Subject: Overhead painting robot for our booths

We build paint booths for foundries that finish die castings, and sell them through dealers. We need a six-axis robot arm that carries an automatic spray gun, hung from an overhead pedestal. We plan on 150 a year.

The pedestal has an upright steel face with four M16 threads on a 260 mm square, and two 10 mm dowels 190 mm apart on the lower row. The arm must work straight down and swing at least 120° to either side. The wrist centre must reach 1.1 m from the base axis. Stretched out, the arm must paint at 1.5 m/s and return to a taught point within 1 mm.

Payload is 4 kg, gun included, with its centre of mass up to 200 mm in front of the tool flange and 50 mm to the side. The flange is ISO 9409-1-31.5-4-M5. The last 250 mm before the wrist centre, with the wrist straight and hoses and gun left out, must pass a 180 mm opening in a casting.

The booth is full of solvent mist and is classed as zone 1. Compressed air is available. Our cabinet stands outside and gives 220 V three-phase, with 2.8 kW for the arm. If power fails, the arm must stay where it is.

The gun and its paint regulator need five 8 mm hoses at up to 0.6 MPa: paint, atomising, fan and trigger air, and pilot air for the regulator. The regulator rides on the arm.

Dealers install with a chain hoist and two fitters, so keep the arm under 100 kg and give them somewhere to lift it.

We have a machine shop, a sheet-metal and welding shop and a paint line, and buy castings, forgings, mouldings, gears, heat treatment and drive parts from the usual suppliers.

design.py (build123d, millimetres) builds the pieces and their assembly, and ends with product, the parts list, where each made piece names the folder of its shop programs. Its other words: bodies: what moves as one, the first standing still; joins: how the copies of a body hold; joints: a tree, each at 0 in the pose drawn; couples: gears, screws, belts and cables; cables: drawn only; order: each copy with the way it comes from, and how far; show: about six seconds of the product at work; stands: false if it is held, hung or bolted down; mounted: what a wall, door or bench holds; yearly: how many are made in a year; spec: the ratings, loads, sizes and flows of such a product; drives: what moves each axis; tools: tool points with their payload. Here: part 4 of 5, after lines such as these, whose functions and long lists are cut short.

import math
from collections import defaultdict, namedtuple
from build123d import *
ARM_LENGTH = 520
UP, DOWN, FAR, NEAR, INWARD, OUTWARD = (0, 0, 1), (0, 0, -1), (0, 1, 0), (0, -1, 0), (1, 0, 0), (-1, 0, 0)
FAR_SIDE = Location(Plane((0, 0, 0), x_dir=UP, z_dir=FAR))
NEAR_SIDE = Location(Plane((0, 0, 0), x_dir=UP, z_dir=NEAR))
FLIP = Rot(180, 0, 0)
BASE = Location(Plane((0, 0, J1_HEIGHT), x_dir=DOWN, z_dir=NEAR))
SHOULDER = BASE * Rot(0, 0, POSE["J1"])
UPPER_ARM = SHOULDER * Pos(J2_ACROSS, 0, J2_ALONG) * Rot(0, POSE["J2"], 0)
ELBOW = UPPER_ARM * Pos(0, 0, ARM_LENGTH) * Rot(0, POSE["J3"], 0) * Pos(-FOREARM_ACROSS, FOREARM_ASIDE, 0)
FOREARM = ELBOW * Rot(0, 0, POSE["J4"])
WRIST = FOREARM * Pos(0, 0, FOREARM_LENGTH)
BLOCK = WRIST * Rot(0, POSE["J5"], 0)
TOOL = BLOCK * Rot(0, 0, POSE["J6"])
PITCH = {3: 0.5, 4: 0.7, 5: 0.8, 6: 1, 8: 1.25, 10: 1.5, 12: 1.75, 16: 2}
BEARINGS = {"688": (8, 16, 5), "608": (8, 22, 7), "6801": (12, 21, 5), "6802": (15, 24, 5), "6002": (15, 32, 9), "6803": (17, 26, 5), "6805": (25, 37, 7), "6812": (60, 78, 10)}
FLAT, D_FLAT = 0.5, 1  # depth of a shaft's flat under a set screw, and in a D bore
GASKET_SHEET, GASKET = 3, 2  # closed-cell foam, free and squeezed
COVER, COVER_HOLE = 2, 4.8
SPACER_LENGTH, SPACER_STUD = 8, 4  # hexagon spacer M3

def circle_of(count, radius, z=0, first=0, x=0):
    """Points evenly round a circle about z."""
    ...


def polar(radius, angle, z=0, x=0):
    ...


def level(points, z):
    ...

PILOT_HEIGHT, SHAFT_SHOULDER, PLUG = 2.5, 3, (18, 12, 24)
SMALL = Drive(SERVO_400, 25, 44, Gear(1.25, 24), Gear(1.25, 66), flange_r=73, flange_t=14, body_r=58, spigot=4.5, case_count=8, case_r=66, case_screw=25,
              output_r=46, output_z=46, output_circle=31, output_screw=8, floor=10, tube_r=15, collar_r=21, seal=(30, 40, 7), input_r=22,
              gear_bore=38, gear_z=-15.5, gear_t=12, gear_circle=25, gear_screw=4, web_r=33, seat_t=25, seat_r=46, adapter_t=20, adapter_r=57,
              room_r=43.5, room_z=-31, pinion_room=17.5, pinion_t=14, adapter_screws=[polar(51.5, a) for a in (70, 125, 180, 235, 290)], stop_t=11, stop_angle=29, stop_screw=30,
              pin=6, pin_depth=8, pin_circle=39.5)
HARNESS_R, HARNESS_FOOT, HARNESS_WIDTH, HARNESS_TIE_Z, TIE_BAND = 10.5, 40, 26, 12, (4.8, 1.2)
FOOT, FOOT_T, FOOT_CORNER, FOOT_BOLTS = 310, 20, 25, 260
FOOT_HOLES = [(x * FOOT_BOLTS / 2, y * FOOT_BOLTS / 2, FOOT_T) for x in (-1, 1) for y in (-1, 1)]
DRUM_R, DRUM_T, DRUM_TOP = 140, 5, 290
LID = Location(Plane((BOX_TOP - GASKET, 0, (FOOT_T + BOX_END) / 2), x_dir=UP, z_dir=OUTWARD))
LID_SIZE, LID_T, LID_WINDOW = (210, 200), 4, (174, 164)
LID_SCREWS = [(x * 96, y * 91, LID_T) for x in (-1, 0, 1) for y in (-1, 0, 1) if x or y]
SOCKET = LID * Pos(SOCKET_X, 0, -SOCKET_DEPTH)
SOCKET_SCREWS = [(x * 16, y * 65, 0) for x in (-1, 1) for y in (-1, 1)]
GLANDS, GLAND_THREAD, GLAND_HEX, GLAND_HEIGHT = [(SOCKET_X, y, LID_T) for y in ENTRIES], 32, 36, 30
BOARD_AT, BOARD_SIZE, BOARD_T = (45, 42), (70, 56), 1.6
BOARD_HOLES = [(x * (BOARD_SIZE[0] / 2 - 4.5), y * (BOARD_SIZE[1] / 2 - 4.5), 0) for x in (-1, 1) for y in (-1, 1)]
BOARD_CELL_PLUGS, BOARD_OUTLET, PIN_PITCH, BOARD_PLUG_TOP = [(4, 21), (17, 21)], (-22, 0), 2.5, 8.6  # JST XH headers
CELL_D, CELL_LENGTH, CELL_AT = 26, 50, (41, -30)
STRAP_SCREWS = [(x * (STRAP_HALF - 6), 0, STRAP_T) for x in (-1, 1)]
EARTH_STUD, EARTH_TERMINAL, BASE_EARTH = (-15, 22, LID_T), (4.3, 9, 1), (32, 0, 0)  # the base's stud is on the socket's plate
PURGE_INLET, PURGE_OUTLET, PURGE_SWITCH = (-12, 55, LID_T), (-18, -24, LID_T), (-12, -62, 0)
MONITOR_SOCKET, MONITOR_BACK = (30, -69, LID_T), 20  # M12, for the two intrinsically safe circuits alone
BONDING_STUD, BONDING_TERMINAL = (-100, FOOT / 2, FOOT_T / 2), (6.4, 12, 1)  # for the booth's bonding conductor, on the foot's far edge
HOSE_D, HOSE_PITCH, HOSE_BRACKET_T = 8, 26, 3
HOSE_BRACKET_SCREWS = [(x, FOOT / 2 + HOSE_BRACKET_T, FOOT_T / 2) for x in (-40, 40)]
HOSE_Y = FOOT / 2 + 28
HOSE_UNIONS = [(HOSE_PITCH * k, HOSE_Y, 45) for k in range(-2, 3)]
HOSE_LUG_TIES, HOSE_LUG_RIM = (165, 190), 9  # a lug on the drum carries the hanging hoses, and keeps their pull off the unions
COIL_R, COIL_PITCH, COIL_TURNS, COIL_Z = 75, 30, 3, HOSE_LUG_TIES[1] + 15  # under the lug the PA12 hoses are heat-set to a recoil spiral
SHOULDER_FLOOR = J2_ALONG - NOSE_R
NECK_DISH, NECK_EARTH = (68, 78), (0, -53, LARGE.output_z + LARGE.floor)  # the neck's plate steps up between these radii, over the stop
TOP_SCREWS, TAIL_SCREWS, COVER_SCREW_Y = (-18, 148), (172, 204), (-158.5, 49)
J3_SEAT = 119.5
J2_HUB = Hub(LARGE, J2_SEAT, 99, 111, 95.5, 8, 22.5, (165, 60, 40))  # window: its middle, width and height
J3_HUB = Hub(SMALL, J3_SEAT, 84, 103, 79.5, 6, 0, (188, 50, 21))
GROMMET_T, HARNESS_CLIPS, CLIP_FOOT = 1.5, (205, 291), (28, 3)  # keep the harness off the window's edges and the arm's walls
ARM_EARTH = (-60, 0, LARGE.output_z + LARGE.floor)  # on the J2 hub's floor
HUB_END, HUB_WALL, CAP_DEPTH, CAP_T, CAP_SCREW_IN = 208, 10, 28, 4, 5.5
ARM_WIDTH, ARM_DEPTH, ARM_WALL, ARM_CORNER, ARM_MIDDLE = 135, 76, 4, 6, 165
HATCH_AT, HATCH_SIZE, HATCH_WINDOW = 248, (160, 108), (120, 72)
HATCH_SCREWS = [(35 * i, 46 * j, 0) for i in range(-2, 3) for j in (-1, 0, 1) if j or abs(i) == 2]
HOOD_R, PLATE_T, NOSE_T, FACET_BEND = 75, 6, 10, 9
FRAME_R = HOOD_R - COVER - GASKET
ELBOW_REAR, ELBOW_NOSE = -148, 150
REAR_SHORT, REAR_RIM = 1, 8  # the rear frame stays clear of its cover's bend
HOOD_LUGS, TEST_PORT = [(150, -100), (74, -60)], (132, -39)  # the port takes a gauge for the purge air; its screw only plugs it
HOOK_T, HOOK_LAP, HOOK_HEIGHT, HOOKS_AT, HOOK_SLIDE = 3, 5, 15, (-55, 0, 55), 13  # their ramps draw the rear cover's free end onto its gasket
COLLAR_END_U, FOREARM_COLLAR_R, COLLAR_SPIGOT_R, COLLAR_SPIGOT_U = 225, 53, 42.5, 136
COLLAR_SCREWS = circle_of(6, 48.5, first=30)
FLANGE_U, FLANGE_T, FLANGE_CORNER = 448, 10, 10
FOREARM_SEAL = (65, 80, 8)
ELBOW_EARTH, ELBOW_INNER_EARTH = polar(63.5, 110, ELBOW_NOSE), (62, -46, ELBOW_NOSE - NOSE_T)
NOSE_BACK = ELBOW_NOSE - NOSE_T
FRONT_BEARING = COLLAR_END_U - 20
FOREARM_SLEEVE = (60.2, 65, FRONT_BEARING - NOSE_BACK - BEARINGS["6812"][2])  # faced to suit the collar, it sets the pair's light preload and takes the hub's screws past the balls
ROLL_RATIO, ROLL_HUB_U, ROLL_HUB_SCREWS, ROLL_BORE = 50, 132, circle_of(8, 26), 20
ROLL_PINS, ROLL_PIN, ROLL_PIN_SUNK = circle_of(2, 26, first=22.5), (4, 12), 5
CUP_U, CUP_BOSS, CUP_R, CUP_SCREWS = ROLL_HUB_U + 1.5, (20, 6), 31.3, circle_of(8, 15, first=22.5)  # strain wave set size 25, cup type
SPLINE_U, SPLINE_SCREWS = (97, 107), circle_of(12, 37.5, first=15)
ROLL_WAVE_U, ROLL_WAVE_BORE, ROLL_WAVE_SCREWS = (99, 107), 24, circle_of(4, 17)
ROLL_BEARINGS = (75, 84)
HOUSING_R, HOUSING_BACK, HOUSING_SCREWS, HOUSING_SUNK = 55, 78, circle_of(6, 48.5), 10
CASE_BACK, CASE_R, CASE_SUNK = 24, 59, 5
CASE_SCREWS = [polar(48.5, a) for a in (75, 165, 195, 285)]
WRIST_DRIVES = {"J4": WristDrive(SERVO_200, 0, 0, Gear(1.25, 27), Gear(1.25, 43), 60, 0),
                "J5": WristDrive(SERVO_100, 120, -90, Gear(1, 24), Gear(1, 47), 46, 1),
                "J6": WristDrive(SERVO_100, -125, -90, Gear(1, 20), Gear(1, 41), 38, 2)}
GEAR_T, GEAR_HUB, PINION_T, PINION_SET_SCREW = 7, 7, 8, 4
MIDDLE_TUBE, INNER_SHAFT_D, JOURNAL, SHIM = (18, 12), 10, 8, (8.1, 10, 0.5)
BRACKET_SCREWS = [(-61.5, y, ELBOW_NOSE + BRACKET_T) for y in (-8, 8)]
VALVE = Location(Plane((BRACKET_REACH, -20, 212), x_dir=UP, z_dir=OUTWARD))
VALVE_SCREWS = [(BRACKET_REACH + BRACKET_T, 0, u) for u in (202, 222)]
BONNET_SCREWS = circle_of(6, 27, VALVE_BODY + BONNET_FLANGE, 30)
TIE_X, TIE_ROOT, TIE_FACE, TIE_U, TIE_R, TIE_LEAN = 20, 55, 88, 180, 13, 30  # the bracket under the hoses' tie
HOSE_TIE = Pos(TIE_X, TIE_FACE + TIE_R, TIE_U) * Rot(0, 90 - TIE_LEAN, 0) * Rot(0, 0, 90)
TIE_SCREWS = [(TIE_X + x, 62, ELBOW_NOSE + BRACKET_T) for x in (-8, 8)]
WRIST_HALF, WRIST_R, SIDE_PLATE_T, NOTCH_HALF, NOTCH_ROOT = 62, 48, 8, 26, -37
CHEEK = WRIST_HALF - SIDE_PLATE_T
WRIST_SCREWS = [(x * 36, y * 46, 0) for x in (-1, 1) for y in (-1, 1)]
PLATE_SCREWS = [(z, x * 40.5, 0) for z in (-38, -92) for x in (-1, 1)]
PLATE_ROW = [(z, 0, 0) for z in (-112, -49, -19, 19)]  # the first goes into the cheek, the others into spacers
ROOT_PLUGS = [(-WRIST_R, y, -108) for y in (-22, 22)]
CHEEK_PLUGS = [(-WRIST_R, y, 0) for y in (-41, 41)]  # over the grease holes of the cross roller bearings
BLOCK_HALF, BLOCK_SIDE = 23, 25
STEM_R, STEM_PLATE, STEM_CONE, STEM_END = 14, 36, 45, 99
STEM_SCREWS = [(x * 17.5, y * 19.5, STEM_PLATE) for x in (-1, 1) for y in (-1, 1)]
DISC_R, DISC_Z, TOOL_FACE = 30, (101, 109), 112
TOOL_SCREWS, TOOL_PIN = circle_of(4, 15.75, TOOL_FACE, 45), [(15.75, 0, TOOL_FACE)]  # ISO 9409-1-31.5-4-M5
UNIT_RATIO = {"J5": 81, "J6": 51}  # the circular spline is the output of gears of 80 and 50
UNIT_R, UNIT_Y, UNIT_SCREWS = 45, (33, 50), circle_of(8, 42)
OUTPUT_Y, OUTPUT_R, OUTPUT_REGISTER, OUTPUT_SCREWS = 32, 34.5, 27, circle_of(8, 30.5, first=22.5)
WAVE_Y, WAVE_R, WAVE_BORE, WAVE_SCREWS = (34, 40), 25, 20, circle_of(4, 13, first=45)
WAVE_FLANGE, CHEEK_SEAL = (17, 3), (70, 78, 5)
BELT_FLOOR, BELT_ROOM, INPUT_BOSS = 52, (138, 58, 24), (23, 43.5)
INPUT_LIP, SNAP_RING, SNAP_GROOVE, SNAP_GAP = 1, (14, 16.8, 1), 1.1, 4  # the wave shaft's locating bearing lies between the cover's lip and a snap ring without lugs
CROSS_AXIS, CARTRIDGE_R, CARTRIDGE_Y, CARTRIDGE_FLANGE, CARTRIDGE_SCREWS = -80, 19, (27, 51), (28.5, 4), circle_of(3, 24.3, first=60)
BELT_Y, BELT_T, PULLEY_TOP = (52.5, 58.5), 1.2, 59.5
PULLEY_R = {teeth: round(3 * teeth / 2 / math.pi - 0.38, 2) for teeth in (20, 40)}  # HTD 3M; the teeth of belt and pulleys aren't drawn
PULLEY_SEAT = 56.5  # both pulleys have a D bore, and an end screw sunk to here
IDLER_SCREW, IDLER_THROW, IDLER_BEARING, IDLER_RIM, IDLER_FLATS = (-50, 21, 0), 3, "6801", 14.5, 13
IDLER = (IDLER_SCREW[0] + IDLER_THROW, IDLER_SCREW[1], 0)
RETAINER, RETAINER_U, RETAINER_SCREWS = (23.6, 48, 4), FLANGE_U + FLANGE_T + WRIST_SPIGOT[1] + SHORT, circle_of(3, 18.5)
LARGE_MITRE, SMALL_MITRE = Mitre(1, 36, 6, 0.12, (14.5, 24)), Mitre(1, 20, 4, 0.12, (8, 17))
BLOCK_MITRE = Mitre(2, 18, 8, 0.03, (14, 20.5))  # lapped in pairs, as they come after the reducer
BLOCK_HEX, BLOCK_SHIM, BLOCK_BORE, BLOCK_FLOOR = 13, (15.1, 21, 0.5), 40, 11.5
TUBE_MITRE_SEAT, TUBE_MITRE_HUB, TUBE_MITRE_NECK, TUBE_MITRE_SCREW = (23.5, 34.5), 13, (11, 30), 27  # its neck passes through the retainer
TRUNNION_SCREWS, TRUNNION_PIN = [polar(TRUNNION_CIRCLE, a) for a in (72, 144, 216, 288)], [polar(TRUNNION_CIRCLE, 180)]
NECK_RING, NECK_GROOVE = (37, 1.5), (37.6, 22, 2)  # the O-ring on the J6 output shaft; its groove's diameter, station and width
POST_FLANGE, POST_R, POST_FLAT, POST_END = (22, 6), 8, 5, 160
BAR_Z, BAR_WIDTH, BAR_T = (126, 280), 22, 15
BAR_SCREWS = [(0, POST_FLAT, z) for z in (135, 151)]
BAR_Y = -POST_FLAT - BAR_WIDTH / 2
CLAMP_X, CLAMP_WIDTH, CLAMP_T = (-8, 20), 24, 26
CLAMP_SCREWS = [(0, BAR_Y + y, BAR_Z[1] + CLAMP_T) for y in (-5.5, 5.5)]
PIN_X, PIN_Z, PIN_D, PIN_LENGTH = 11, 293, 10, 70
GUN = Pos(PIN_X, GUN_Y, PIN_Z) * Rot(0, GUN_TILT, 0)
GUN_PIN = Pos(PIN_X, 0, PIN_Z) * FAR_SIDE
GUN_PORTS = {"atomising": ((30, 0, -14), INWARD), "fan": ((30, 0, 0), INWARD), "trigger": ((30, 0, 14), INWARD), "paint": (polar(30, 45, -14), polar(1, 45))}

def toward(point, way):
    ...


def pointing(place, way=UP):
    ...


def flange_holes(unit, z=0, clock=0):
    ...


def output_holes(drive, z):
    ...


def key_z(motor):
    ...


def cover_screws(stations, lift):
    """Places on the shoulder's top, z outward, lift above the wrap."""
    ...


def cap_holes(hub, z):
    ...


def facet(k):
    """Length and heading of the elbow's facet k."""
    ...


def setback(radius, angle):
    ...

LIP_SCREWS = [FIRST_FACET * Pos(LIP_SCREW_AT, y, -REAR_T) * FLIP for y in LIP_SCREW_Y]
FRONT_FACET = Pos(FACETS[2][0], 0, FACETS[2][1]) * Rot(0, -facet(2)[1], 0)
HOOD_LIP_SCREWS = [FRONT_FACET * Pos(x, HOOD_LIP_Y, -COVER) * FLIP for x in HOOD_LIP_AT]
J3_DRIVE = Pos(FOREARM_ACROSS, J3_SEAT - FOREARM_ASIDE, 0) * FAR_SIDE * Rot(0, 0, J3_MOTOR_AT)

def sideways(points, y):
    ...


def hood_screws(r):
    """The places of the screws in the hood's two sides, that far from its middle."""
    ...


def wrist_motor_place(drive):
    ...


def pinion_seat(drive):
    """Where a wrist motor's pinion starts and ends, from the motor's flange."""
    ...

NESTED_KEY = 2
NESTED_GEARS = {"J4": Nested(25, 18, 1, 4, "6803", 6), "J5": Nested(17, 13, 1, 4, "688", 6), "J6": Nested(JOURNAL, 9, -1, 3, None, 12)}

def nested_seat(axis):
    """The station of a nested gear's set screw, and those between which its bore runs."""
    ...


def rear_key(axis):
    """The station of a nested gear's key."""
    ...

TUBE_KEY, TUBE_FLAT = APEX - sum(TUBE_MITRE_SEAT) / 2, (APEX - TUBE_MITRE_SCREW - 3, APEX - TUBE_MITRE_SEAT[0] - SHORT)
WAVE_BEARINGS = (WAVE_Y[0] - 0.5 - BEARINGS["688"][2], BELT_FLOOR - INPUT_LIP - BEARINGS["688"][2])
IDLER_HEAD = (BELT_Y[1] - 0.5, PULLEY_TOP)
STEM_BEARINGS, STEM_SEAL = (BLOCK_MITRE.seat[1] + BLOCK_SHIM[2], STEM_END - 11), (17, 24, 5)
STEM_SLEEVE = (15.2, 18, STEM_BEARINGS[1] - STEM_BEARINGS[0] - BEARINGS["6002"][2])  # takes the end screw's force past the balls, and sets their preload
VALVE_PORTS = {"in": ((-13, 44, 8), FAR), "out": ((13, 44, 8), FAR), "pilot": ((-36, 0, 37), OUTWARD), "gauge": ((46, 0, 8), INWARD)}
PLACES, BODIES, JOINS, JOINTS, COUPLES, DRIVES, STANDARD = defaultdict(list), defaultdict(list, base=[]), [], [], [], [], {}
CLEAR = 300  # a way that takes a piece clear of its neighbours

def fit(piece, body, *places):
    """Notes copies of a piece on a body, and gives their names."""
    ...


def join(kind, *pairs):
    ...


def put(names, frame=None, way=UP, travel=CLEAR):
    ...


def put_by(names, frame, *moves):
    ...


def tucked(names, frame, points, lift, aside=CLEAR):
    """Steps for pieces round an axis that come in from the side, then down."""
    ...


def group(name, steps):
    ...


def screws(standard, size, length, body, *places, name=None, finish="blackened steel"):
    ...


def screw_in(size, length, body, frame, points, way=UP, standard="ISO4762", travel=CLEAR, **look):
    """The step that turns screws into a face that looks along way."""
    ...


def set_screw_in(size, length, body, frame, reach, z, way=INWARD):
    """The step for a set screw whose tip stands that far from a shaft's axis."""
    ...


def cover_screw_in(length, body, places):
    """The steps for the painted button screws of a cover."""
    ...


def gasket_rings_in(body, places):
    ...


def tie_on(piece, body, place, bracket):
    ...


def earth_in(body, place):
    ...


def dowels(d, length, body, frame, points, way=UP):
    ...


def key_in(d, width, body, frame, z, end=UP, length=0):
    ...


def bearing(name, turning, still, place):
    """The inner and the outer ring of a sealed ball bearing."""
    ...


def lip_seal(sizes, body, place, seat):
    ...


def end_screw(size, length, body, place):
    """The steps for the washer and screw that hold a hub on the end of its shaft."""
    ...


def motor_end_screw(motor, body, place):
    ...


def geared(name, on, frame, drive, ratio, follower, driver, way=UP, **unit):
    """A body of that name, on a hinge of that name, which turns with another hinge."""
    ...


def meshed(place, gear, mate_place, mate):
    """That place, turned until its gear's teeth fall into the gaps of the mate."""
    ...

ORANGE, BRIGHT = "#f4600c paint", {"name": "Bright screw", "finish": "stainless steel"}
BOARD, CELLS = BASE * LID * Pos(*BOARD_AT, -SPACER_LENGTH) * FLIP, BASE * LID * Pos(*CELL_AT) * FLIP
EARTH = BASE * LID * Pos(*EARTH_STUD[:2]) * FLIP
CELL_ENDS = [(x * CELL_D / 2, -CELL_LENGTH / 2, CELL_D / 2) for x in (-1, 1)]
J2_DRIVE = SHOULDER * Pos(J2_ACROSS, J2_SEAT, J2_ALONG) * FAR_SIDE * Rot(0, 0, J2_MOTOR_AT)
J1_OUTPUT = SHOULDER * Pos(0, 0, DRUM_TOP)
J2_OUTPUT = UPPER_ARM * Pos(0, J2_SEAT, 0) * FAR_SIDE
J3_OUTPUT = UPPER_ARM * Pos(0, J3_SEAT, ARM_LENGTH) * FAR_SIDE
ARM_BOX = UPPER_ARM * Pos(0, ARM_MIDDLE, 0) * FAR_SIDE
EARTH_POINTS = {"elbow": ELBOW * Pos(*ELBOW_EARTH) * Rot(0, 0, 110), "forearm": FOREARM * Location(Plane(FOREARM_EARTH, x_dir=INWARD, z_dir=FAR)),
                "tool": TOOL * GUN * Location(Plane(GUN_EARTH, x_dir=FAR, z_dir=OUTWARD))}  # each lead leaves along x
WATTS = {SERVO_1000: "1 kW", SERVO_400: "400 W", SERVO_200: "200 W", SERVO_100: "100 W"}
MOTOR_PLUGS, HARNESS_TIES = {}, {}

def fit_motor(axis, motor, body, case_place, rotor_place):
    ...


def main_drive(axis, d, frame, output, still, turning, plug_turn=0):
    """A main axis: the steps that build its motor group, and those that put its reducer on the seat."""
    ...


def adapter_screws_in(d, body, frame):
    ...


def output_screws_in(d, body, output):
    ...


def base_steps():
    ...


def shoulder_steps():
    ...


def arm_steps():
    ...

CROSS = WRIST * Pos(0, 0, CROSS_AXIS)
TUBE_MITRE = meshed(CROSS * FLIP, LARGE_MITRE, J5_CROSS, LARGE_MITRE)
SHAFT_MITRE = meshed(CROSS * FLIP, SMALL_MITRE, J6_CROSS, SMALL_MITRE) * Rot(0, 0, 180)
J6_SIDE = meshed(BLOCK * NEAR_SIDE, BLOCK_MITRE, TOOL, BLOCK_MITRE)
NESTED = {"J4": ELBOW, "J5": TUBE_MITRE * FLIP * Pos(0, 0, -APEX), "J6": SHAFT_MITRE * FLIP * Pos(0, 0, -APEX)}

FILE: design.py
def wrist_motor_steps(axis, gear, shares):
    """Pinion and motor of a wrist axis. shares: the hinges whose turns add up at its gear."""
    drive, body = WRIST_DRIVES[axis], f"{axis} rotor"
    frame, motor, seat = ELBOW * wrist_motor_place(drive), drive.motor, pinion_seat(drive)[0]
    rotor_at = meshed(frame, drive.pinion, NESTED[axis], drive.gear)
    chain = [f"{body} shim {k + 1}" for k in range(drive.shims)] + [body]
    shims = [put(fit("Shim", name, frame * Pos(0, 0, SHAFT_SHOULDER + k * SHIM[2])), frame) for k, name in enumerate(chain[:-1])]
    pinion = fit(f"{axis} pinion", body, rotor_at * Pos(0, 0, seat))
    for on, name, share in zip(["elbow", *chain], chain, shares):
        geared(name, on, frame, share, -drive.gear.teeth / drive.pinion.teeth, pinion, gear)
    servo = fit_motor(axis, motor, "elbow", frame * Rot(0, 0, drive.plug_turn), rotor_at)
    if axis != "J4":
        DRIVES[-1]["with"] = "J4" if axis == "J5" else "J5"  # the J6 motor turns a little with J4 too
    held = motor_end_screw(motor, body, rotor_at) if motor.end_screw else [set_screw_in(3, 3, body, rotor_at, motor.shaft / 2, seat + PINION_SET_SCREW, OUTWARD)]
    return [group(f"{axis} motor", [put(servo), *shims, key_in(motor.shaft, motor.key, body, rotor_at, key_z(motor)), put(pinion, frame), *held]),
            put([f"@{axis} motor"], frame, DOWN), screw_in(motor.screw, 4 * motor.screw - 4, "elbow", frame, flange_holes(motor, -motor.flange), DOWN)]


def nested_gear_steps(axis, body, length):
    """A nested gear, and the steps that set it on its shaft."""
    gear, nested = fit(f"{axis} gear", body, NESTED[axis]), NESTED_GEARS[axis]
    return gear, [key_in(nested.bore, NESTED_KEY, body, NESTED[axis], rear_key(axis), DOWN, nested.key), put(gear, ELBOW, DOWN),
                  set_screw_in(nested.screw, length, body, NESTED[axis], nested.bore / 2 - FLAT, nested_seat(axis)[0], OUTWARD)]


def forearm_steps():
    """Collar, forearm, J4's reducer, the nested shafts and their motors go into the elbow's frame."""
    collar, tube, flange = fit("Forearm collar", "elbow", ELBOW), fit("Forearm tube", "forearm", FOREARM), fit("Forearm flange", "forearm", FOREARM)
    spindle, hub, cup = fit("Forearm spindle", "forearm", FOREARM), fit("J4 hub", "forearm", FOREARM), fit("J4 flexspline", "forearm", FOREARM)
    pins = dowels(*ROLL_PIN, "forearm", FOREARM, level(ROLL_PINS, NOSE_BACK - ROLL_PIN_SUNK))
    join("weld", (tube, spindle + flange))
    rear, front = (bearing("6812", "forearm", "elbow", ELBOW * Pos(0, 0, u)) for u in (NOSE_BACK, FRONT_BEARING))
    housing, spline, case = fit("J4 housing", "elbow", ELBOW), fit("J4 circular spline", "elbow", ELBOW), fit("Wrist gear case", "elbow", ELBOW)
    wave_shaft, wave = fit("J4 wave shaft", "J4 wave", NESTED["J4"]), fit("J4 wave generator", "J4 wave", NESTED["J4"])
    wave_rear, wave_front = (bearing("6805", "J4 wave", "elbow", ELBOW * Pos(0, 0, u)) for u in ROLL_BEARINGS)
    middle, inner = fit("Middle tube", "middle tube", NESTED["J5"]), fit("Inner shaft", "inner shaft", NESTED["J6"])
    (j4_gear, j4_steps), (j5_gear, j5_steps), (j6_gear, j6_steps) = (nested_gear_steps(*sizes) for sizes in (("J4", "J4 wave", 6), ("J5", "middle tube", 5), ("J6", "inner shaft", 5)))
    tube_rear = bearing("6803", "middle tube", "J4 wave", ELBOW * Pos(0, 0, WRIST_DRIVES["J4"].teeth_u))
    tube_front = bearing("6803", "middle tube", "forearm", TUBE_MITRE * Pos(0, 0, TUBE_MITRE_SEAT[1]))
    shaft_rear = bearing("688", "inner shaft", "middle tube", ELBOW * Pos(0, 0, WRIST_DRIVES["J5"].teeth_u))
    shaft_front = bearing("688", "inner shaft", "middle tube", SHAFT_MITRE * Pos(0, 0, SMALL_MITRE.seat[1] + SHIM[2]))
    tube_mitre, shaft_mitre = fit("Tube mitre gear", "middle tube", TUBE_MITRE), fit("Small mitre gear", "inner shaft", SHAFT_MITRE)
    join("press", (rear[1] + front[1], collar), (wave_rear[1] + wave_front[1], housing), (tube_front[1], flange), (shaft_front[1], tube_mitre), (pins, hub))
    geared("J4 wave", "elbow", ELBOW * Pos(0, 0, ROLL_BEARINGS[1]), "J4", -ROLL_RATIO, wave, cup, unit=True)
    motors = [*wrist_motor_steps("J4", j4_gear, ["J4 wave"]), *wrist_motor_steps("J5", j5_gear, ["J4", "middle tube"]), *wrist_motor_steps("J6", j6_gear, ["J4", "inner shaft shim", "inner shaft"])]
    return [group("forearm", [put(spindle), put(tube, FOREARM), put(flange, FOREARM), put(tube_front[0] + tube_front[1], FOREARM),
                              put(fit("Bearing retainer", "forearm", FOREARM * Pos(0, 0, RETAINER_U)), FOREARM), screw_in(3, 10, "forearm", FOREARM, level(RETAINER_SCREWS, RETAINER_U + RETAINER[2]))]),
            group("roll hub", [put(hub), put(pins, ELBOW)]),
            group("roll joint", [put(collar), put(front[0] + front[1], ELBOW), put(lip_seal(FOREARM_SEAL, "elbow", ELBOW * Pos(0, 0, COLLAR_END_U) * FLIP, collar), ELBOW), put(["@forearm"], ELBOW),
                                 put(fit("Forearm sleeve", "forearm", FOREARM * Pos(0, 0, FRONT_BEARING - FOREARM_SLEEVE[2])), ELBOW, DOWN), put(rear[0] + rear[1], ELBOW, DOWN),
                                 put(["@roll hub"], ELBOW, DOWN), screw_in(4, 12, "forearm", FOREARM, level(ROLL_HUB_SCREWS, ROLL_HUB_U + 4), DOWN),
                                 put(cup, ELBOW, DOWN), screw_in(5, 16, "forearm", FOREARM, level(CUP_SCREWS, CUP_U - CUP_BOSS[1]), DOWN)]),
            put(["@roll joint"], ELBOW), screw_in(5, 16, "elbow", ELBOW, level(COLLAR_SCREWS, NOSE_BACK + 5.2), DOWN),
            group("J4 input", [put(housing), put(wave_front[0] + wave_front[1], ELBOW), put(wave_rear[0] + wave_rear[1], ELBOW, DOWN), put(wave_shaft, ELBOW), *j4_steps,
                               put(spline, ELBOW), screw_in(4, 16, "elbow", ELBOW, level(SPLINE_SCREWS, SPLINE_U[1])),
                               put(wave, ELBOW), screw_in(3, 12, "J4 wave", NESTED["J4"], level(ROLL_WAVE_SCREWS, ROLL_WAVE_U[1]))]),
            put_by(["@J4 input"], ELBOW, (0, 0, -50), (-CLEAR, 0, 0)), screw_in(5, 60, "elbow", ELBOW, level(HOUSING_SCREWS, HOUSING_BACK + HOUSING_SUNK), DOWN),
            put(middle, ELBOW, DOWN, 700), put(tube_rear[0] + tube_rear[1], ELBOW, DOWN), *j5_steps,
            group("tube mitre", [put(tube_mitre), put(shaft_front[0] + shaft_front[1], ELBOW)]), key_in(BEARINGS["6803"][0], NESTED_KEY, "middle tube", NESTED["J5"], TUBE_KEY),
            put(["@tube mitre"], ELBOW), set_screw_in(4, 5, "middle tube", TUBE_MITRE, BEARINGS["6803"][0] / 2 - FLAT, TUBE_MITRE_SCREW, OUTWARD),
            put(inner, ELBOW, DOWN, 700), put(fit("Shim", "inner shaft shim", SHAFT_MITRE * Pos(0, 0, SMALL_MITRE.seat[1])), ELBOW), put(shaft_mitre, ELBOW),
            *end_screw(3, 6, "inner shaft", SHAFT_MITRE * Pos(0, 0, SMALL_MITRE.seat[0]) * FLIP), put(shaft_rear[0] + shaft_rear[1], ELBOW, DOWN), *j6_steps,
            group("wrist motors", [put(case), *motors]),
            put_by(["@wrist motors"], ELBOW, (0, 0, -50), (-CLEAR, 0, 0)), screw_in(5, 60, "elbow", ELBOW, level(CASE_SCREWS, CASE_BACK + CASE_SUNK), DOWN)]


def elbow_steps():
    plate, frame, strip, rear, nose, cuff = (fit(piece, "elbow", ELBOW) for piece in ("Elbow plate", "Elbow frame", "Facet strip", "Rear frame", "Nose plate", "Nose cuff"))
    drive = ELBOW * J3_DRIVE
    collar = fit("J3 collar", "elbow", drive)
    join("weld", (plate + frame, strip + rear + nose + cuff), (strip, rear + nose), (nose, cuff), (plate, collar))
    motor_group, reducer_steps = main_drive("J3", SMALL, drive, J3_OUTPUT, "elbow", "upper arm", plug_turn=-90)
    return [group("elbow", [put(plate), put(strip, ELBOW, NEAR), put(frame, ELBOW, NEAR), put(rear, ELBOW, DOWN), put(nose, ELBOW), put(cuff, ELBOW, OUTWARD), put(collar, ELBOW, FAR),
                            *earth_in("elbow", ELBOW * Pos(*ELBOW_INNER_EARTH) * FLIP),
                            *motor_group, put(["@J3 motor and adapter"], ELBOW, NEAR), adapter_screws_in(SMALL, "elbow", drive), *reducer_steps, *forearm_steps()]),
            put(["@elbow"], ELBOW, NEAR), output_screws_in(SMALL, "upper arm", J3_OUTPUT)]


def block_mitre_steps(body, frame):
    """A mitre gear of the block, and the steps that bond and clamp it on its hexagon."""
    mitre = fit("Block mitre gear", body, frame)
    return mitre, [put(fit("Mitre shim", body, frame * Pos(0, 0, BLOCK_MITRE.seat[1])), frame, DOWN), put(mitre, frame, DOWN), *end_screw(5, 8, body, frame * Pos(0, 0, BLOCK_MITRE.seat[0]) * FLIP)]


def cheek_steps(axis, side, flange, output, turning, mitre, shares, on_flange=()):
    """The drive in one cheek: its cross mitre, and its steps. flange: the copy or group on the unit's output, at that place and on that body; shares: (hinge, way) that add up there."""
    frame, cross, wave, shaft = WRIST * side, CROSS * side, f"{axis} wave", f"{axis} cross shaft"
    waves, shafts = ([f"{body} shim"] * (len(shares) - 1) + [body] for body in (wave, shaft))
    case, ring, generator = fit(f"{axis} unit case", "forearm", frame), fit(f"{axis} unit output", turning, output), fit(f"{axis} wave generator", wave, frame)
    spindle, cover, cartridge, belt = fit("Wave shaft", wave, frame), fit("Input cover", "forearm", frame), fit("Cartridge", "forearm", cross), fit("Belt", "forearm", frame)
    inner, outer = (bearing("688", wave, body, frame * Pos(0, 0, y)) for body, y in zip((turning, "forearm"), WAVE_BEARINGS))
    first, second = (bearing("608", shaft, "forearm", cross * Pos(0, 0, y)) for y in (CARTRIDGE_Y[0], CARTRIDGE_Y[1] - BEARINGS["608"][2]))
    bush, idler = fit("Idler bush", "forearm", frame * Pos(*IDLER)), bearing(IDLER_BEARING, "forearm", f"{axis} idler", frame * Pos(*IDLER) * Pos(0, 0, IDLER_HEAD[0]) * FLIP)
    small, large = fit("Wave pulley", wave, frame), fit("Cross pulley", shaft, cross)
    gear = fit("Cross mitre gear" if mitre is LARGE_MITRE else "Small mitre gear", shaft, cross)
    clip = fit("Snap ring", "forearm", frame * Pos(0, 0, WAVE_BEARINGS[1] - SNAP_RING[2]))
    join("press", (inner[0], spindle), (outer[1], cover), (first[1] + second[1], cartridge), (idler[0], bush))
    join("snap", (clip, cover))
    for (share, way), on_wave, name, on_shaft, follower in zip(shares, ["forearm", *waves], waves, ["forearm", *shafts], shafts):
        geared(name, on_wave, frame * Pos(0, 0, WAVE_Y[1]), share, way * UNIT_RATIO[axis], generator, ring, unit=True)
        geared(follower, on_shaft, cross * Pos(0, 0, WAVE_Y[1]), name, 20 / 40, large, small, belt=belt[0])
    geared(f"{axis} idler", "forearm", frame * Pos(*IDLER) * Pos(0, 0, sum(BELT_Y) / 2), wave, -2 * PULLEY_R[20] / BEARINGS[IDLER_BEARING][1], idler[1], small, belt=belt[0], crossed=True)
    return gear, [
        group(f"{axis} unit", [put(case + ring + generator), put(spindle, frame), screw_in(3, 8, wave, frame, level(WAVE_SCREWS, WAVE_Y[1] + WAVE_FLANGE[1]), standard="ISO10642"),
                               put(inner[0] + inner[1], frame, DOWN), put(flange, frame, DOWN), screw_in(3, 12, turning, output, level(OUTPUT_SCREWS, NOTCH_HALF), DOWN, "ISO10642"), *on_flange]),
        put([f"@{axis} unit"], frame), put(fit("Shim", waves[0], frame * Pos(0, 0, WAVE_BEARINGS[1] - SHIM[2])), frame),
        group(f"{axis} input cover", [put(cover), put(outer[0] + outer[1], frame, DOWN), put(clip, frame, DOWN)]), put([f"@{axis} input cover"], frame),
        screw_in(3, 25, "forearm", frame, level(UNIT_SCREWS, BELT_FLOOR), standard="ISO7380", name="Button screw"),
        group(f"{axis} cartridge", [put(cartridge), put(first[0] + first[1], cross, DOWN), put(fit(f"{axis} cross shaft", shaft, cross), cross, DOWN),
                                    put(fit("Bearing spacer", shaft, cross * Pos(0, 0, CARTRIDGE_Y[0] + BEARINGS["608"][2])), cross), put(second[0] + second[1], cross), put(large, cross), *end_screw(3, 6, shaft, cross * Pos(0, 0, PULLEY_SEAT)),
                                    put(fit("Shim", shafts[0], cross * Pos(0, 0, mitre.seat[1])), cross, DOWN), put(gear, cross, DOWN), *end_screw(3, 6, shaft, cross * Pos(0, 0, mitre.seat[0]) * FLIP)]),
        put([f"@{axis} cartridge"], cross), screw_in(3, 12, "forearm", cross, level(CARTRIDGE_SCREWS, CARTRIDGE_Y[1]), standard="ISO10642"),
        put(belt, frame), put(small, frame), *end_screw(3, 6, wave, frame * Pos(0, 0, PULLEY_SEAT)),
        group(f"{axis} idler", [put(bush), put(idler[0] + idler[1], frame, DOWN)]), put([f"@{axis} idler"], frame), screw_in(3, 16, "forearm", frame, level([IDLER_SCREW], IDLER_HEAD[1]), standard="ISO10642"),
        put(fit("Spacer", "forearm", *[frame * Pos(*p) for p in level(PLATE_ROW[1:], BELT_FLOOR)]), frame), put(fit("Side plate", "forearm", frame * Pos(0, 0, CHEEK)), frame),
        screw_in(4, 16, "forearm", frame, level(PLATE_SCREWS, WRIST_HALF), standard="ISO10642"),
        *[screw_in(3, length, "forearm", frame, level(points, WRIST_HALF), standard="ISO7380", **BRIGHT) for length, points in ((16, PLATE_ROW[:1]), (6, PLATE_ROW[1:]))]]


def wrist_steps():
    body, block, stem, flange = fit("Wrist body", "forearm", WRIST), fit("Tilting block", "block", BLOCK), fit("Stem", "block", BLOCK), fit("Tool flange", "tool", TOOL)
    far = BLOCK * FAR_SIDE
    trunnion, pin, shaft = fit("Trunnion", "block", far), dowels(5, 10, "block", far, level(TRUNNION_PIN, BLOCK_SIDE - 5)), fit("J6 output shaft", "J6 side shaft", J6_SIDE)
    (side_mitre, side_steps), (tool_mitre, tool_steps) = block_mitre_steps("J6 side shaft", J6_SIDE), block_mitre_steps("tool", TOOL)
    ring = fit("O-ring", "J6 side shaft", J6_SIDE * Pos(0, 0, NECK_GROOVE[1] + NECK_GROOVE[2] / 2))
    rear, front = (bearing(name, "tool", "block", BLOCK * Pos(0, 0, z)) for name, z in zip(("6002", "6802"), STEM_BEARINGS))
    tool_pin = dowels(5, 10, "tool", TOOL, level(TOOL_PIN, TOOL_FACE - 5))
    join("press", (pin, trunnion), (tool_pin, flange), (rear[1] + front[1], stem))
    join("glue", (side_mitre, shaft), (tool_mitre, flange))
    geared("J6 side shaft", "block", J6_SIDE * Pos(0, 0, WAVE_Y[1]), "J6", -1, side_mitre, tool_mitre)
    large_mitre, j5_steps = cheek_steps("J5", FAR_SIDE, ["@trunnion"], far, "block", LARGE_MITRE, [("J5", 1)])
    small_mitre, j6_steps = cheek_steps("J6", NEAR_SIDE, shaft, J6_SIDE, "J6 side shaft", SMALL_MITRE, [("J5", -1), ("J6 side shaft", 1)], [put(ring, J6_SIDE, DOWN), *side_steps])
    geared("middle tube", "forearm", NESTED["J5"] * Pos(0, 0, FLANGE_U), "J5 cross shaft", 1, ["Tube mitre gear-1"], large_mitre)
    geared("inner shaft shim", "forearm", SHAFT_MITRE, "J6 cross shaft shim", 1, ["Small mitre gear-1"], small_mitre, DOWN)
    geared("inner shaft", "inner shaft shim", SHAFT_MITRE, "J6 cross shaft", 1, ["Small mitre gear-1"], small_mitre, DOWN)
    seals = [put(lip_seal(CHEEK_SEAL, "forearm", WRIST * side * Pos(0, 0, NOTCH_HALF + 1), body), WRIST * side) for side in (FAR_SIDE, NEAR_SIDE)]
    # Both dowels are pressed first, while trunnion and flange lie bare on the anvil, so that no bearing takes the force.
    return [group("trunnion", [put(trunnion), put(pin, far, DOWN)]), group("tool flange", [put(flange), put(tool_pin, TOOL)]),
            group("stem", [put(stem), put(rear[0] + rear[1], BLOCK, DOWN), put(fit("Stem sleeve", "tool", TOOL * Pos(0, 0, STEM_BEARINGS[1] - STEM_SLEEVE[2])), BLOCK),
                           put(front[0] + front[1], BLOCK), put(lip_seal(STEM_SEAL, "block", BLOCK * Pos(0, 0, STEM_END) * FLIP, stem), BLOCK), put(["@tool flange"], BLOCK), *tool_steps]),
            group("wrist", [put(body), *seals, put(block, WRIST), *j5_steps, screw_in(5, 20, "block", far, level(TRUNNION_SCREWS, BLOCK_FLOOR), DOWN), *j6_steps,
                            screw_in(5, 6, "forearm", WRIST, ROOT_PLUGS, OUTWARD, "ISO4026"), screw_in(4, 3, "forearm", WRIST, CHEEK_PLUGS, OUTWARD, "ISO4026"), put(["@stem"], BLOCK),
                            *tucked(screws("ISO4762", 4, 16, "block", *[BLOCK * Pos(*p) for p in level(STEM_SCREWS, STEM_PLATE - 4.5)]), BLOCK, STEM_SCREWS, (0, 0, 45))]),
            put(["@wrist"], WRIST), *tucked(screws("ISO10642", 6, 20, "forearm", *[FOREARM * toward(p, DOWN) for p in level(WRIST_SCREWS, FLANGE_U)], name="Flange screw", finish=ORANGE),
                                            FOREARM, WRIST_SCREWS, (0, 0, -30), 120)]

def cover_steps():
    steps = [tie_on("Long harness tie" if axis == "J1" else "Harness tie", *where) for axis, where in HARNESS_TIES.items()]
    steps += [put(fit("Shoulder gasket", "shoulder", SHOULDER), SHOULDER), *gasket_rings_in("shoulder", [SHOULDER * at for at in cover_screws(TOP_SCREWS + TAIL_SCREWS, 0)])]
    for piece, stations in (("Top cover", TOP_SCREWS), ("Tail cover", TAIL_SCREWS)):
        steps += [put(fit(piece, "shoulder", SHOULDER), SHOULDER), *[step for s in stations for step in cover_screw_in(16 if s > 0 else 10, "shoulder", [SHOULDER * at for at in cover_screws([s], GASKET + COVER)])]]
    for piece, hub, output in (("J2 cap", J2_HUB, J2_OUTPUT), ("J3 cap", J3_HUB, J3_OUTPUT)):
        frame = output * Pos(0, 0, HUB_END - hub.seat)
        steps += [put(fit(piece, "upper arm", frame), frame), put(fit("Cap screw bright M4x30", "upper arm", *[frame * Pos(*p) for p in cap_holes(hub, CAP_DEPTH - 4)]), frame)]
    hatch = ARM_BOX * Pos(HATCH_AT, 0, ARM_DEPTH / 2)
    steps += [put(fit("Hatch", "upper arm", hatch), hatch), *cover_screw_in(6, "upper arm", [hatch * Pos(*p) for p in level(HATCH_SCREWS, COVER)])]
    rear, rear_gasket, hood_gasket = (fit(piece, "elbow", ELBOW) for piece in ("Rear cover", "Rear gasket", "Elbow gasket"))
    hooks = fit("Cover hook", "elbow", *[ELBOW * Rot(0, 0, angle) * Pos(REAR_RIM - FRAME_R, HOOK_T / 2, ELBOW_REAR - GASKET) * Rot(90, 0, 0) for angle in HOOKS_AT])
    join("weld", (hooks, rear))
    join("glue", (rear_gasket, ["Rear frame-1"]), (hood_gasket, ["Elbow frame-1"]))
    # The hood's sides are sprung apart as it goes on, so that they pass over the gasket.
    return [*steps, put(hood_gasket, ELBOW, OUTWARD), *gasket_rings_in("elbow", [ELBOW * at for at in hood_screws(FRAME_R)]),
            put_by(fit("Elbow hood", "elbow", ELBOW), ELBOW, pointing(FRONT_FACET, (facet(2)[0], 0, 0)), (-CLEAR, 0, 0)), *cover_screw_in(10, "elbow", [ELBOW * at for at in hood_screws(HOOD_R)]),
            *cover_screw_in(8, "elbow", [ELBOW * at for at in HOOD_LIP_SCREWS]), *cover_screw_in(6, "elbow", [ELBOW * toward(*sideways([TEST_PORT], -HOOD_R), NEAR)]),
            put(rear_gasket, ELBOW, DOWN), group("rear cover", [put(rear), put(hooks, ELBOW)]), put_by(["@rear cover"], ELBOW, (HOOK_SLIDE, 0, 0), (0, 0, -CLEAR)),
            *cover_screw_in(8, "elbow", [ELBOW * at for at in LIP_SCREWS])]


def bulkhead_steps(piece, frame, points, wall, nut="Union nut"):
    """Fittings that pass through a wall from above, and their nuts."""
    return [put(fit(piece, "base", *[frame * Pos(*p) for p in points]), frame, UP, 100),
            put(fit(nut, "base", *[frame * Pos(*p) * Pos(0, 0, -wall) * FLIP for p in points]), frame, DOWN, 100)]


def lid_steps():
    frame = BASE * LID
    board, strap, bonding = BOARD, CELLS, BASE * toward(BONDING_STUD, FAR)
    cells = fit("Cell", "base", *[strap * toward(p, FAR) for p in CELL_ENDS])
    saddle, pad = fit("Cell strap", "base", strap), fit("Cell pad", "base", strap * Pos(0, 0, CELL_D + GASKET - GASKET_SHEET))
    connector = fit("Socket", "base", BASE * SOCKET) + fit("Socket hood", "base", BASE * SOCKET)
    join("glue", (pad, saddle))
    lid = [put(fit("Box lid", "base", frame)), *bulkhead_steps("Gland", frame, GLANDS, LID_T, "Gland nut"),
           put(fit("Spacer", "base", *[board * Pos(x, y, -SPACER_LENGTH) for x, y, _ in BOARD_HOLES]), board), put(fit("Battery board", "base", board), board),
           screw_in(3, 6, "base", board, level(BOARD_HOLES, BOARD_T)), put(cells[:1], strap), put(cells[1:], strap),
           group("cell strap", [put(saddle), put(pad, strap, DOWN)]), put(["@cell strap"], strap), screw_in(4, 6, "base", strap, STRAP_SCREWS), *earth_in("base", EARTH),
           *bulkhead_steps("Union", frame, [PURGE_INLET], LID_T), *bulkhead_steps("Relief valve", frame, [PURGE_OUTLET], LID_T), *bulkhead_steps("Monitor socket", frame, [MONITOR_SOCKET], LID_T, "Monitor nut"),
           *bulkhead_steps("Pressure switch", frame * Pos(*PURGE_SWITCH) * FLIP, [(0, 0, 0)], LID_T)]
    return [put(connector, frame), screw_in(4, 8, "base", BASE * SOCKET, level(SOCKET_SCREWS, 4)), *earth_in("base", BASE * SOCKET * Pos(*BASE_EARTH)),
            group("lid", lid), put(fit("Lid gasket", "base", frame * Pos(0, 0, -GASKET_SHEET)), frame), *gasket_rings_in("base", [frame * Pos(*p) for p in level(LID_SCREWS, -GASKET)]),
            put(["@lid"], frame), *cover_screw_in(10, "base", [frame * Pos(*p) for p in LID_SCREWS]),
            group("hose bracket", [put(fit("Hose bracket", "base", BASE)), *bulkhead_steps("Union", BASE, HOSE_UNIONS, HOSE_BRACKET_T)]), put(["@hose bracket"], BASE, FAR),
            screw_in(5, 12, "base", BASE, HOSE_BRACKET_SCREWS, FAR), *[tie_on("Hose tie", "base", BASE * Pos(0, HOSE_Y, z), ["Hose lug-1"]) for z in HOSE_LUG_TIES],
            put(fit("Bonding terminal", "base", bonding), bonding), put(fit("Bonding stud", "base", bonding * Pos(0, 0, BONDING_TERMINAL[2])), bonding),
            *tucked(fit("Foot washer", "base", *[BASE * Pos(*p) for p in FOOT_HOLES]), BASE, FOOT_HOLES, (0, 0, 60)),
            *tucked(fit("Foot bolt", "base", *[BASE * Pos(*p) for p in level(FOOT_HOLES, FOOT_T + 3)]), BASE, FOOT_HOLES, (0, 0, 60))]


def gun_steps():
    valve, gun_pin = ELBOW * VALVE, fit("Gun pin", "tool", TOOL * GUN_PIN)
    gun = TOOL * GUN
    return [group("regulator", [put(fit("Regulator", "elbow", valve)), put(fit("Regulator bonnet", "elbow", valve), valve), screw_in(4, 16, "elbow", valve, BONNET_SCREWS, **BRIGHT),
                                put(fit("Valve bracket", "elbow", ELBOW), valve, DOWN), screw_in(5, 12, "elbow", ELBOW, VALVE_SCREWS, INWARD)]),
            put(["@regulator"], ELBOW, OUTWARD), put(bracket := fit("Tie bracket", "elbow", ELBOW), ELBOW, FAR), screw_in(5, 12, "elbow", ELBOW, BRACKET_SCREWS + TIE_SCREWS, travel=100),
            tie_on("Hose tie", "elbow", ELBOW * HOSE_TIE, bracket),
            put(fit("Gun post", "tool", TOOL), TOOL), screw_in(5, 16, "tool", TOOL, level(TOOL_SCREWS, TOOL_FACE + POST_FLANGE[1])),
            put(fit("Gun bar", "tool", TOOL), TOOL), screw_in(5, 20, "tool", TOOL, BAR_SCREWS, FAR, **BRIGHT),
            put(fit("Gun clamp", "tool", TOOL), TOOL), screw_in(4, 30, "tool", TOOL, level(CLAMP_SCREWS, BAR_Z[1] + CLAMP_T - 4.5)),
            put(gun_pin, TOOL, FAR), set_screw_in(5, 10, "tool", TOOL * GUN_PIN, PIN_D / 2 - D_FLAT, BAR_Y),
            group("gun", [put(fit("Spray gun", "tool", gun)), put(fit("Air cap", "tool", gun), gun)]), put(["@gun"], TOOL, FAR),
            set_screw_in(5, 10, "tool", gun, PIN_D / 2 - D_FLAT, 0, OUTWARD), *[step for body, place in EARTH_POINTS.items() for step in earth_in(body, place)]]


# ================================================================ cables and hoses
BEND_RADIUS, BUNDLE_BEND, BUNDLE_R, HOSE_BUNDLE_R = 25, 32, 6.5, 8
HOSE_LAY = -85  # where the first hose lies round the bundle at the lug
WRIST_CABLE, CABLE_GAP = 7, 0.6
EARTH_LEAD, EARTH_D, EARTH_BEND = "#8fb020 plastic", 3, 10
GROOVE_R, NECK_EARTH_AT, ARM_EARTH_AT, ELBOW_EARTH_AT = 8.5, 108, 180, 36  # the earth leads lie in the bundle's grooves


def on(body, frame, *points):
    return [(body, (frame * Pos(*p)).position) for p in points]


def cornered(corners, radius):
    """Stations (body, point, heading) along straight runs with round bends."""
    headings = [(b - a).normalized() for (_, a), (_, b) in zip(corners, corners[1:])]
    stations = [(*corners[0], headings[0])]
    for (body, point), before, after in zip(corners[1:], headings, headings[1:]):
        reach = setback(radius, before.get_angle(after))
        stations += [(body, point - before * reach, before), (body, point + after * reach, after)] if reach > 0.1 else [(body, point, after)]
    return [*stations, (*corners[-1], headings[-1])]


def hanging(points):
    """Stations along a free curve."""
    return [(body, point, (points[min(k + 1, len(points) - 1)][1] - points[max(k - 1, 0)][1]).normalized()) for k, (body, point) in enumerate(points)]


def strand(stations, radius, angle):
    """One line of a bundle, which keeps its place in it."""
    last = stations[0][2]
    side, line = last.cross(Vector(0.1, 0.2, 1)).normalized().rotate(Axis((0, 0, 0), last), angle) * radius, []
    for body, point, heading in stations:
        if last.get_angle(heading) > 0.01:
            side = side.rotate(Axis((0, 0, 0), last.cross(heading)), last.get_angle(heading))
        line.append((body, point + side, heading))
        last = heading
    return line


def cable(d, finish, stations):
    return {"d": d, "finish": finish, "through": [[body, tuple(point), tuple(heading)] for body, point, heading in stations]}


def branch(line, corners):
    """That line, run on through more corners."""
    body, point, heading = line[-1]
    return line + cornered([(body, point), (body, point + heading * BEND_RADIUS), *corners], BEND_RADIUS)[1:]


def plug(body, axis, way):
    """The last run into a motor's plug, on its face that looks along way."""
    face = Vector(*[size / 2 * w for size, w in zip(PLUG, way)])
    return on(body, MOTOR_PLUGS[axis], face + Vector(way) * (BEND_RADIUS + 2), face)


def flat_through_window(lines, sizes):
    """Lays the lines of the bundle, of those diameters, side by side where they pass the J3 hub's window."""
    window, across = (UPPER_ARM * Pos(0, J3_HUB.window[0], ARM_LENGTH - J3_HUB.r + HUB_WALL / 2)).position, Vector(pointing(UPPER_ARM, INWARD))
    middles = [sum((line[k][1] for line in lines), Vector()) / len(lines) for k in range(len(lines[0]))]
    nearest, edge = min(range(len(middles)), key=lambda k: (middles[k] - window).length), -(sum(sizes) + len(sizes) * CABLE_GAP) / 2
    for line, size in sorted(zip(lines, sizes), key=lambda pair: pair[0][nearest][1].dot(across)):
        for k, (body, point, heading) in enumerate(line):
            share, shift = min(max((75 - (middles[k] - window).length) / 65, 0), 1), middles[k] + across * (edge + (size + CABLE_GAP) / 2) - point
            slope = math.copysign(6 * share * (1 - share) / 65, (window - middles[k]).dot(heading))
            line[k] = (body, point + shift * share ** 2 * (3 - 2 * share), (heading + shift * slope).normalized())
        edge += size + CABLE_GAP
    return lines


def harness():
    socket, level_z, hub_y, clip_y = BASE * SOCKET * Pos(0, 0, -14), SOCKET.position.Z, J3_HUB.window[0], ARM_MIDDLE - ARM_DEPTH / 2 + ARM_WALL + CLIP_FOOT[1] + HARNESS_R + 0.5
    to_neck = on("base", socket, (0, 0, 0)) + on("base", BASE, (0, 0, level_z), (0, 0, DRUM_TOP - 55)) + on("shoulder", SHOULDER, (0, 0, DRUM_TOP + 55))
    to_elbow = (on("shoulder", SHOULDER, (0, 0, SHOULDER_FLOOR + 30)) + on("shoulder", J2_DRIVE, (153, 72, -110), (0, 72, -110), (0, 0, -110), (0, 0, -55))
                + on("upper arm", J2_OUTPUT, (0, 0, 55)) + on("upper arm", UPPER_ARM, (0, ARM_MIDDLE, 0), (0, ARM_MIDDLE, 115), (0, clip_y, HARNESS_CLIPS[0] - 25), (0, clip_y, HARNESS_CLIPS[1] + 25),
                                                              (0, hub_y, ARM_LENGTH - 120), (0, hub_y, ARM_LENGTH - 68),
                                                              (0, hub_y + 13, ARM_LENGTH - 42), (0, hub_y + 13, ARM_LENGTH), (0, J3_SEAT + 40, ARM_LENGTH))
                + on("elbow", ELBOW * J3_DRIVE, (0, 0, -38), (0, 0, -110)))
    trunk, in_neck = cornered(to_neck + to_elbow, BUNDLE_BEND), cornered(to_neck + on("shoulder", SHOULDER, (0, 0, DRUM_TOP + 70)), BUNDLE_BEND)
    *lines, elbow_earth = flat_through_window([*[strand(trunk, BUNDLE_R, 72 * k) for k in range(5)], strand(trunk, GROOVE_R, ELBOW_EARTH_AT)], [*[WRIST_CABLE] * 4, HOSE_D, EARTH_D])
    ends = {"J3": on("elbow", ELBOW, (70, -45, -60), (70, -52, -120)) + plug("elbow", "J3", FAR),
            "J4": on("elbow", ELBOW, (56, -45, -50), (52, -45, -101)) + plug("elbow", "J4", DOWN),
            "J5": on("elbow", ELBOW, (30, -56, -40), (22, -45, -109)) + plug("elbow", "J5", DOWN),
            "J6": on("elbow", ELBOW, (40, -56, 4), (-14, -60, 0)) + plug("elbow", "J6", UP)}
    j1 = on("base", socket, (0, 32, 0), (0, 32, -22)) + on("base", BASE, (-12, 46, level_z + 14)) + plug("base", "J1", OUTWARD)
    j2 = branch(strand(in_neck, BUNDLE_R + 6, 252), on("shoulder", SHOULDER, (10, -32, SHOULDER_FLOOR + 25)) + on("shoulder", J2_DRIVE, (160, 46, -180)) + plug("shoulder", "J2", INWARD))
    lid, lug, (x, y, _) = BASE * LID, EARTH_TERMINAL[1] / 2, (BASE.inverse() * Pos(*lines[4][3][1])).position
    purge = cornered(on("base", lid * Pos(*PURGE_INLET), (0, 0, -18), (0, 0, -50), (19, 10, -110)) + on("base", BASE, (-45, 60, level_z + 62), (x + 8, y + 22, level_z + 62), (x, y, DRUM_TOP - 90)), BEND_RADIUS) + lines[4][3:]
    cell_leads = [cable(1.2, f"{colour} plastic", cornered(on("base", CELLS * Pos(*end), (side, 0, 0), (side, -9, 0), (side, -9, 20)) + on("base", BOARD, (x + pin, y, 33), (x + pin, y, BOARD_PLUG_TOP)), 6))
                  for end, (x, y) in zip(CELL_ENDS, BOARD_CELL_PLUGS) for colour, side, pin in (("red", -2, 0), ("black", 2, PIN_PITCH))]

    def to_socket(y):
        """Over the socket's plate, and into its back."""
        return on("base", socket, (52, y, 15.6), (52, y, -24), (10, y, -24), (10, y, 0))

    def to_monitor(x, depth):
        return on("base", lid * Pos(*MONITOR_SOCKET), (x, 0, -depth - LID_T), (x, 0, -MONITOR_BACK))

    def to_stud(line, stud, *corners):
        """That line, run on to a terminal that it meets along the stud's x."""
        body, point, heading = line[-1]
        return line + cornered([(body, point), (body, point + heading * 1.5 * EARTH_BEND), *corners, *on(body, stud, (22, 0, 1.6), (lug, 0, 1.6))], EARTH_BEND)[1:]

    board = on("base", BOARD, (*BOARD_OUTLET, BOARD_PLUG_TOP), (*BOARD_OUTLET, 40)) + on("base", lid, (23, 8, -80)) + to_socket(-20)
    monitors = [on("base", lid * Pos(*PURGE_SWITCH) * FLIP, (0, 0, 38), (0, 0, 52)) + to_monitor(-2.5, 52),
                on("base", lid * Pos(*PURGE_OUTLET), (0, -6.5, -12), (0, -6.5, -60 - LID_T)) + to_monitor(2.5, 60)]
    neck_stud, arm_stud = J1_OUTPUT * Pos(*NECK_EARTH) * Rot(0, 0, 180), J2_OUTPUT * Pos(*ARM_EARTH)
    earths = [cornered(on("base", EARTH, (0, lug, 1.6), (0, 20, 1.6), (0, 20, 60)) + to_socket(-32), EARTH_BEND),
              cornered(on("base", BASE * SOCKET * Pos(*BASE_EARTH), (0, -lug, 1.6), (0, -44, 1.6)) + to_socket(-44), EARTH_BEND),
              to_stud(strand(in_neck, GROOVE_R, NECK_EARTH_AT), neck_stud, *on("shoulder", neck_stud, (30, 0, 28))),
              to_stud(strand(cornered(to_neck + to_elbow[:6] + on("upper arm", J2_OUTPUT, (0, 0, 76)), BUNDLE_BEND), GROOVE_R, ARM_EARTH_AT), arm_stud, *on("upper arm", arm_stud, (36, 0, 18))),
              to_stud(elbow_earth, ELBOW * Pos(*ELBOW_INNER_EARTH) * FLIP * Rot(0, 0, -90), *on("elbow", ELBOW, (95, -42, 40), (74, -24, 110)))]
    return [*[cable(WRIST_CABLE, "orange rubber", branch(line, end)) for line, end in zip(lines, ends.values())], cable(8, "orange rubber", cornered(j1, BEND_RADIUS)), cable(8, "orange rubber", j2),
            cable(HOSE_D, "blue plastic", purge), cable(4, "grey rubber", cornered(board, 12)), *[cable(4, "#5aa5dc plastic", cornered(lead, 12)) for lead in monitors], *cell_leads,
            *[cable(EARTH_D, EARTH_LEAD, lead) for lead in earths]]


# The hoses hang free between the drum's lug, the elbow's tie and the gun; each point of them moves with the nearest link
# From lug to tie they are 2640 long, and the furthest pose needs 1850. The spiral holds 1420: it pays out as J1 winds them round the drum, and draws back, so that the loop hangs above the nozzle.
COIL = BASE * Location(Plane((0, HOSE_Y + COIL_R, COIL_Z), x_dir=NEAR, z_dir=OUTWARD))
HOSE_ROOT = hanging(on("base", BASE, *[(0, HOSE_Y, z) for z in (HOSE_LUG_TIES[0] - 20, *HOSE_LUG_TIES, COIL_Z)]))
SPIRAL = on("base", COIL, *[polar(COIL_R, angle, -COIL_PITCH * angle / 360) for angle in range(0, 360 * COIL_TURNS + 1, 45)]) + on("base", BASE, (115, 205, 250))
HOSE_BUNDLE = HOSE_ROOT + hanging(SPIRAL + on("base", BASE, (170, 240, 268), (328, 241, 280), (491, 246, 330), (598, 315, 390))
                                  + on("elbow", ELBOW, (90, 75, 610), (60, 112, 520), (30, 114, 415), (55, 112, 316), (62, 108, 235), (TIE_X, TIE_FACE + TIE_R, TIE_U), (-35, 120, 178), (-68, 135, 215),
                                       (-70, 138, 260), (-45, 125, 330), (-15, 110, 405), (-10, 130, 540)) + on("forearm", WRIST, (114, 59, 66), (82, 75, 138)))[1:]
AT_TIE, HOSE_BANDS, WRIST_TIE = len(HOSE_ROOT) + len(SPIRAL) + 8, (-7, -5, 3), -3  # the station of the tie, and from there those of the tape bands and of the tie by the wrist
BAND = (2 * HOSE_BUNDLE_R + HOSE_D, 2 * HOSE_BUNDLE_R + HOSE_D + 1.5, 15)


def hose_steps():
    body, point, heading = HOSE_BUNDLE[AT_TIE + WRIST_TIE]
    tie = fit("Bundle tie", body, toward(point, heading))
    bands = [fit("Tape band", body, toward(point - heading * BAND[2] / 2, heading))[0] for body, point, heading in (HOSE_BUNDLE[AT_TIE + k] for k in HOSE_BANDS)]
    return [{"put": bands, "in_place": "wound"}, {"put": tie, "in_place": "tied"}]


def hoses():
    gun, valve = TOOL * GUN, ELBOW * VALVE

    def port(body, frame, point, way):
        return [(body, (frame * Pos(*point)).position, -Vector(pointing(frame, way)))]

    def leaving(stations):
        return [(body, point, -heading) for body, point, heading in stations[::-1]]

    to_tie, from_loop = slice(0, AT_TIE + 1), slice(AT_TIE + 3, -1)
    lines = [strand(HOSE_BUNDLE, HOSE_BUNDLE_R, HOSE_LAY + 72 * k) for k in range(5)]
    unions = [HOSE_UNIONS[sum(other[0][1].Z > line[0][1].Z for other in lines)] for line in lines]  # from the top down, so that no two hoses cross
    starts = [[("base", (BASE * Pos(x, y, z + 16)).position, Vector(pointing(BASE)))] for x, y, z in unions]
    tails = {"atomising": ((231, 88, 40), (174, 92, 40), (107, 45, 12)), "fan": ((264, 58, 8), (178, 54, 12), (102, 28, 6)),
             "trigger": ((262, 48, 0), (179, 42, 22), (100, 20, 22)), "paint": ((245, 105, 53), (165, 138, 62), (95, 104, 22), (50, 54, -8))}

    def run_on(line, points, end):
        return line + hanging([line[-1][:2], *points, end[0][:2]])[1:-1] + end

    def to_gun(line, name):
        return run_on(line, on("tool", gun, *tails[name]), port("tool", gun, *GUN_PORTS[name]))

    def to_valve(line, name, *points):
        return run_on(line, on("elbow", ELBOW, *points), port("elbow", valve, *VALVE_PORTS[name]))

    def earth_lead(side, end, body, points):
        """From the elbow's stud along the middle of the bundle to another stud."""
        start, finish = (port(name, EARTH_POINTS[name], (EARTH_TERMINAL[1] / 2, 0, 1.6), INWARD) for name in ("elbow", body))
        middle = strand(HOSE_BUNDLE, 1.6, HOSE_LAY + side)[AT_TIE + 1:end]
        return cable(EARTH_D, EARTH_LEAD, run_on(run_on(leaving(start), on("elbow", ELBOW, (-24, 90, 158 + side / 60)), middle), points, finish))

    outlet = leaving(port("elbow", valve, *VALVE_PORTS["out"]))
    runs = [("#d9a514", to_gun(starts[0] + lines[0][:-1], "atomising")), ("#2f6b52", to_gun(starts[1] + lines[1][:-1], "fan")), ("#d2543a", to_gun(starts[2] + lines[2][:-1], "trigger")),
            ("#55565c", to_valve(starts[3] + lines[3][to_tie], "in", (-45, 105, 170), (-115, 80, 188))), ("#55565c", to_gun(outlet + lines[3][from_loop], "paint")),
            ("#d2543a", to_valve(starts[4] + lines[4][to_tie], "pilot", (-45, 92, 140), (-132, 35, 106), (-162, -20, 125)))]
    return [*[cable(HOSE_D, f"{colour} plastic", run) for colour, run in runs], earth_lead(0, AT_TIE + 6, "forearm", on("forearm", FOREARM, (108, 52, 470), (96, 62, 512), (66, 66, 500), (52, 64, 464))),
            earth_lead(180, -1, "tool", on("tool", gun, (264, 65, 8), (178, 61, 12), (102, 36, 4), (30, 40, -24), (-8, 30, -20)))]


ORDER = [*base_steps(), *shoulder_steps(), *arm_steps(), *elbow_steps(), *wrist_steps(), *cover_steps(), *lid_steps(), *gun_steps(), *hose_steps()]
CABLES = harness() + hoses()


# ================================================================ pieces
def made(material, finish, *names):
    return {name: {"folder": name.lower().replace(" ", "_"), "material": material, "finish": finish} for name in names}


def thread(size, points, way, length, male=False, pitch=None):
    """Threads that run from each point for that length, against way."""
    return [{"male": male, "d": size, "pitch": pitch or PITCH[size], "from": p, "to": tuple(Vector(p) - Vector(way) * length)} for p in points]


def motor_pieces(motor, torque, grams):
    name = f"AC servo motor {WATTS[motor]} 220 V {torque} N m 3000 rpm, frame {motor.frame}, with oil seal, 24 V brake and 17-bit absolute encoder"
    end = thread(motor.end_screw, [(0, 0, motor.reach)], UP, 16) if motor.end_screw else []
    return {f"Motor {WATTS[motor]}": {"bought": name, "material": "aluminium 6061-T6", "finish": "black paint", "grams": 0.75 * grams},
            f"Rotor {WATTS[motor]}": {"bought": name, "material": "steel C45", "grams": 0.25 * grams, "threads": end}}


def reducer_pieces(size, d, torque, grams):
    unit = {"bought": f"hollow cycloidal reducer {d.ratio}:1, {torque} N m, flange {2 * d.flange_r}, with main bearing and seal", "material": "alloy steel 42CrMo4"}
    return {f"{size} reducer case": {**unit, "grams": 0.42 * grams},
            f"{size} reducer output": {**unit, "grams": 0.48 * grams, "threads": thread(d.output_screw, output_holes(d, d.output_z), UP, 16)},
            f"{size} reducer input": {**unit, "grams": 0.1 * grams, "threads": thread(d.gear_screw, circle_of(6, d.gear_circle, d.gear_z), DOWN, 10)}}
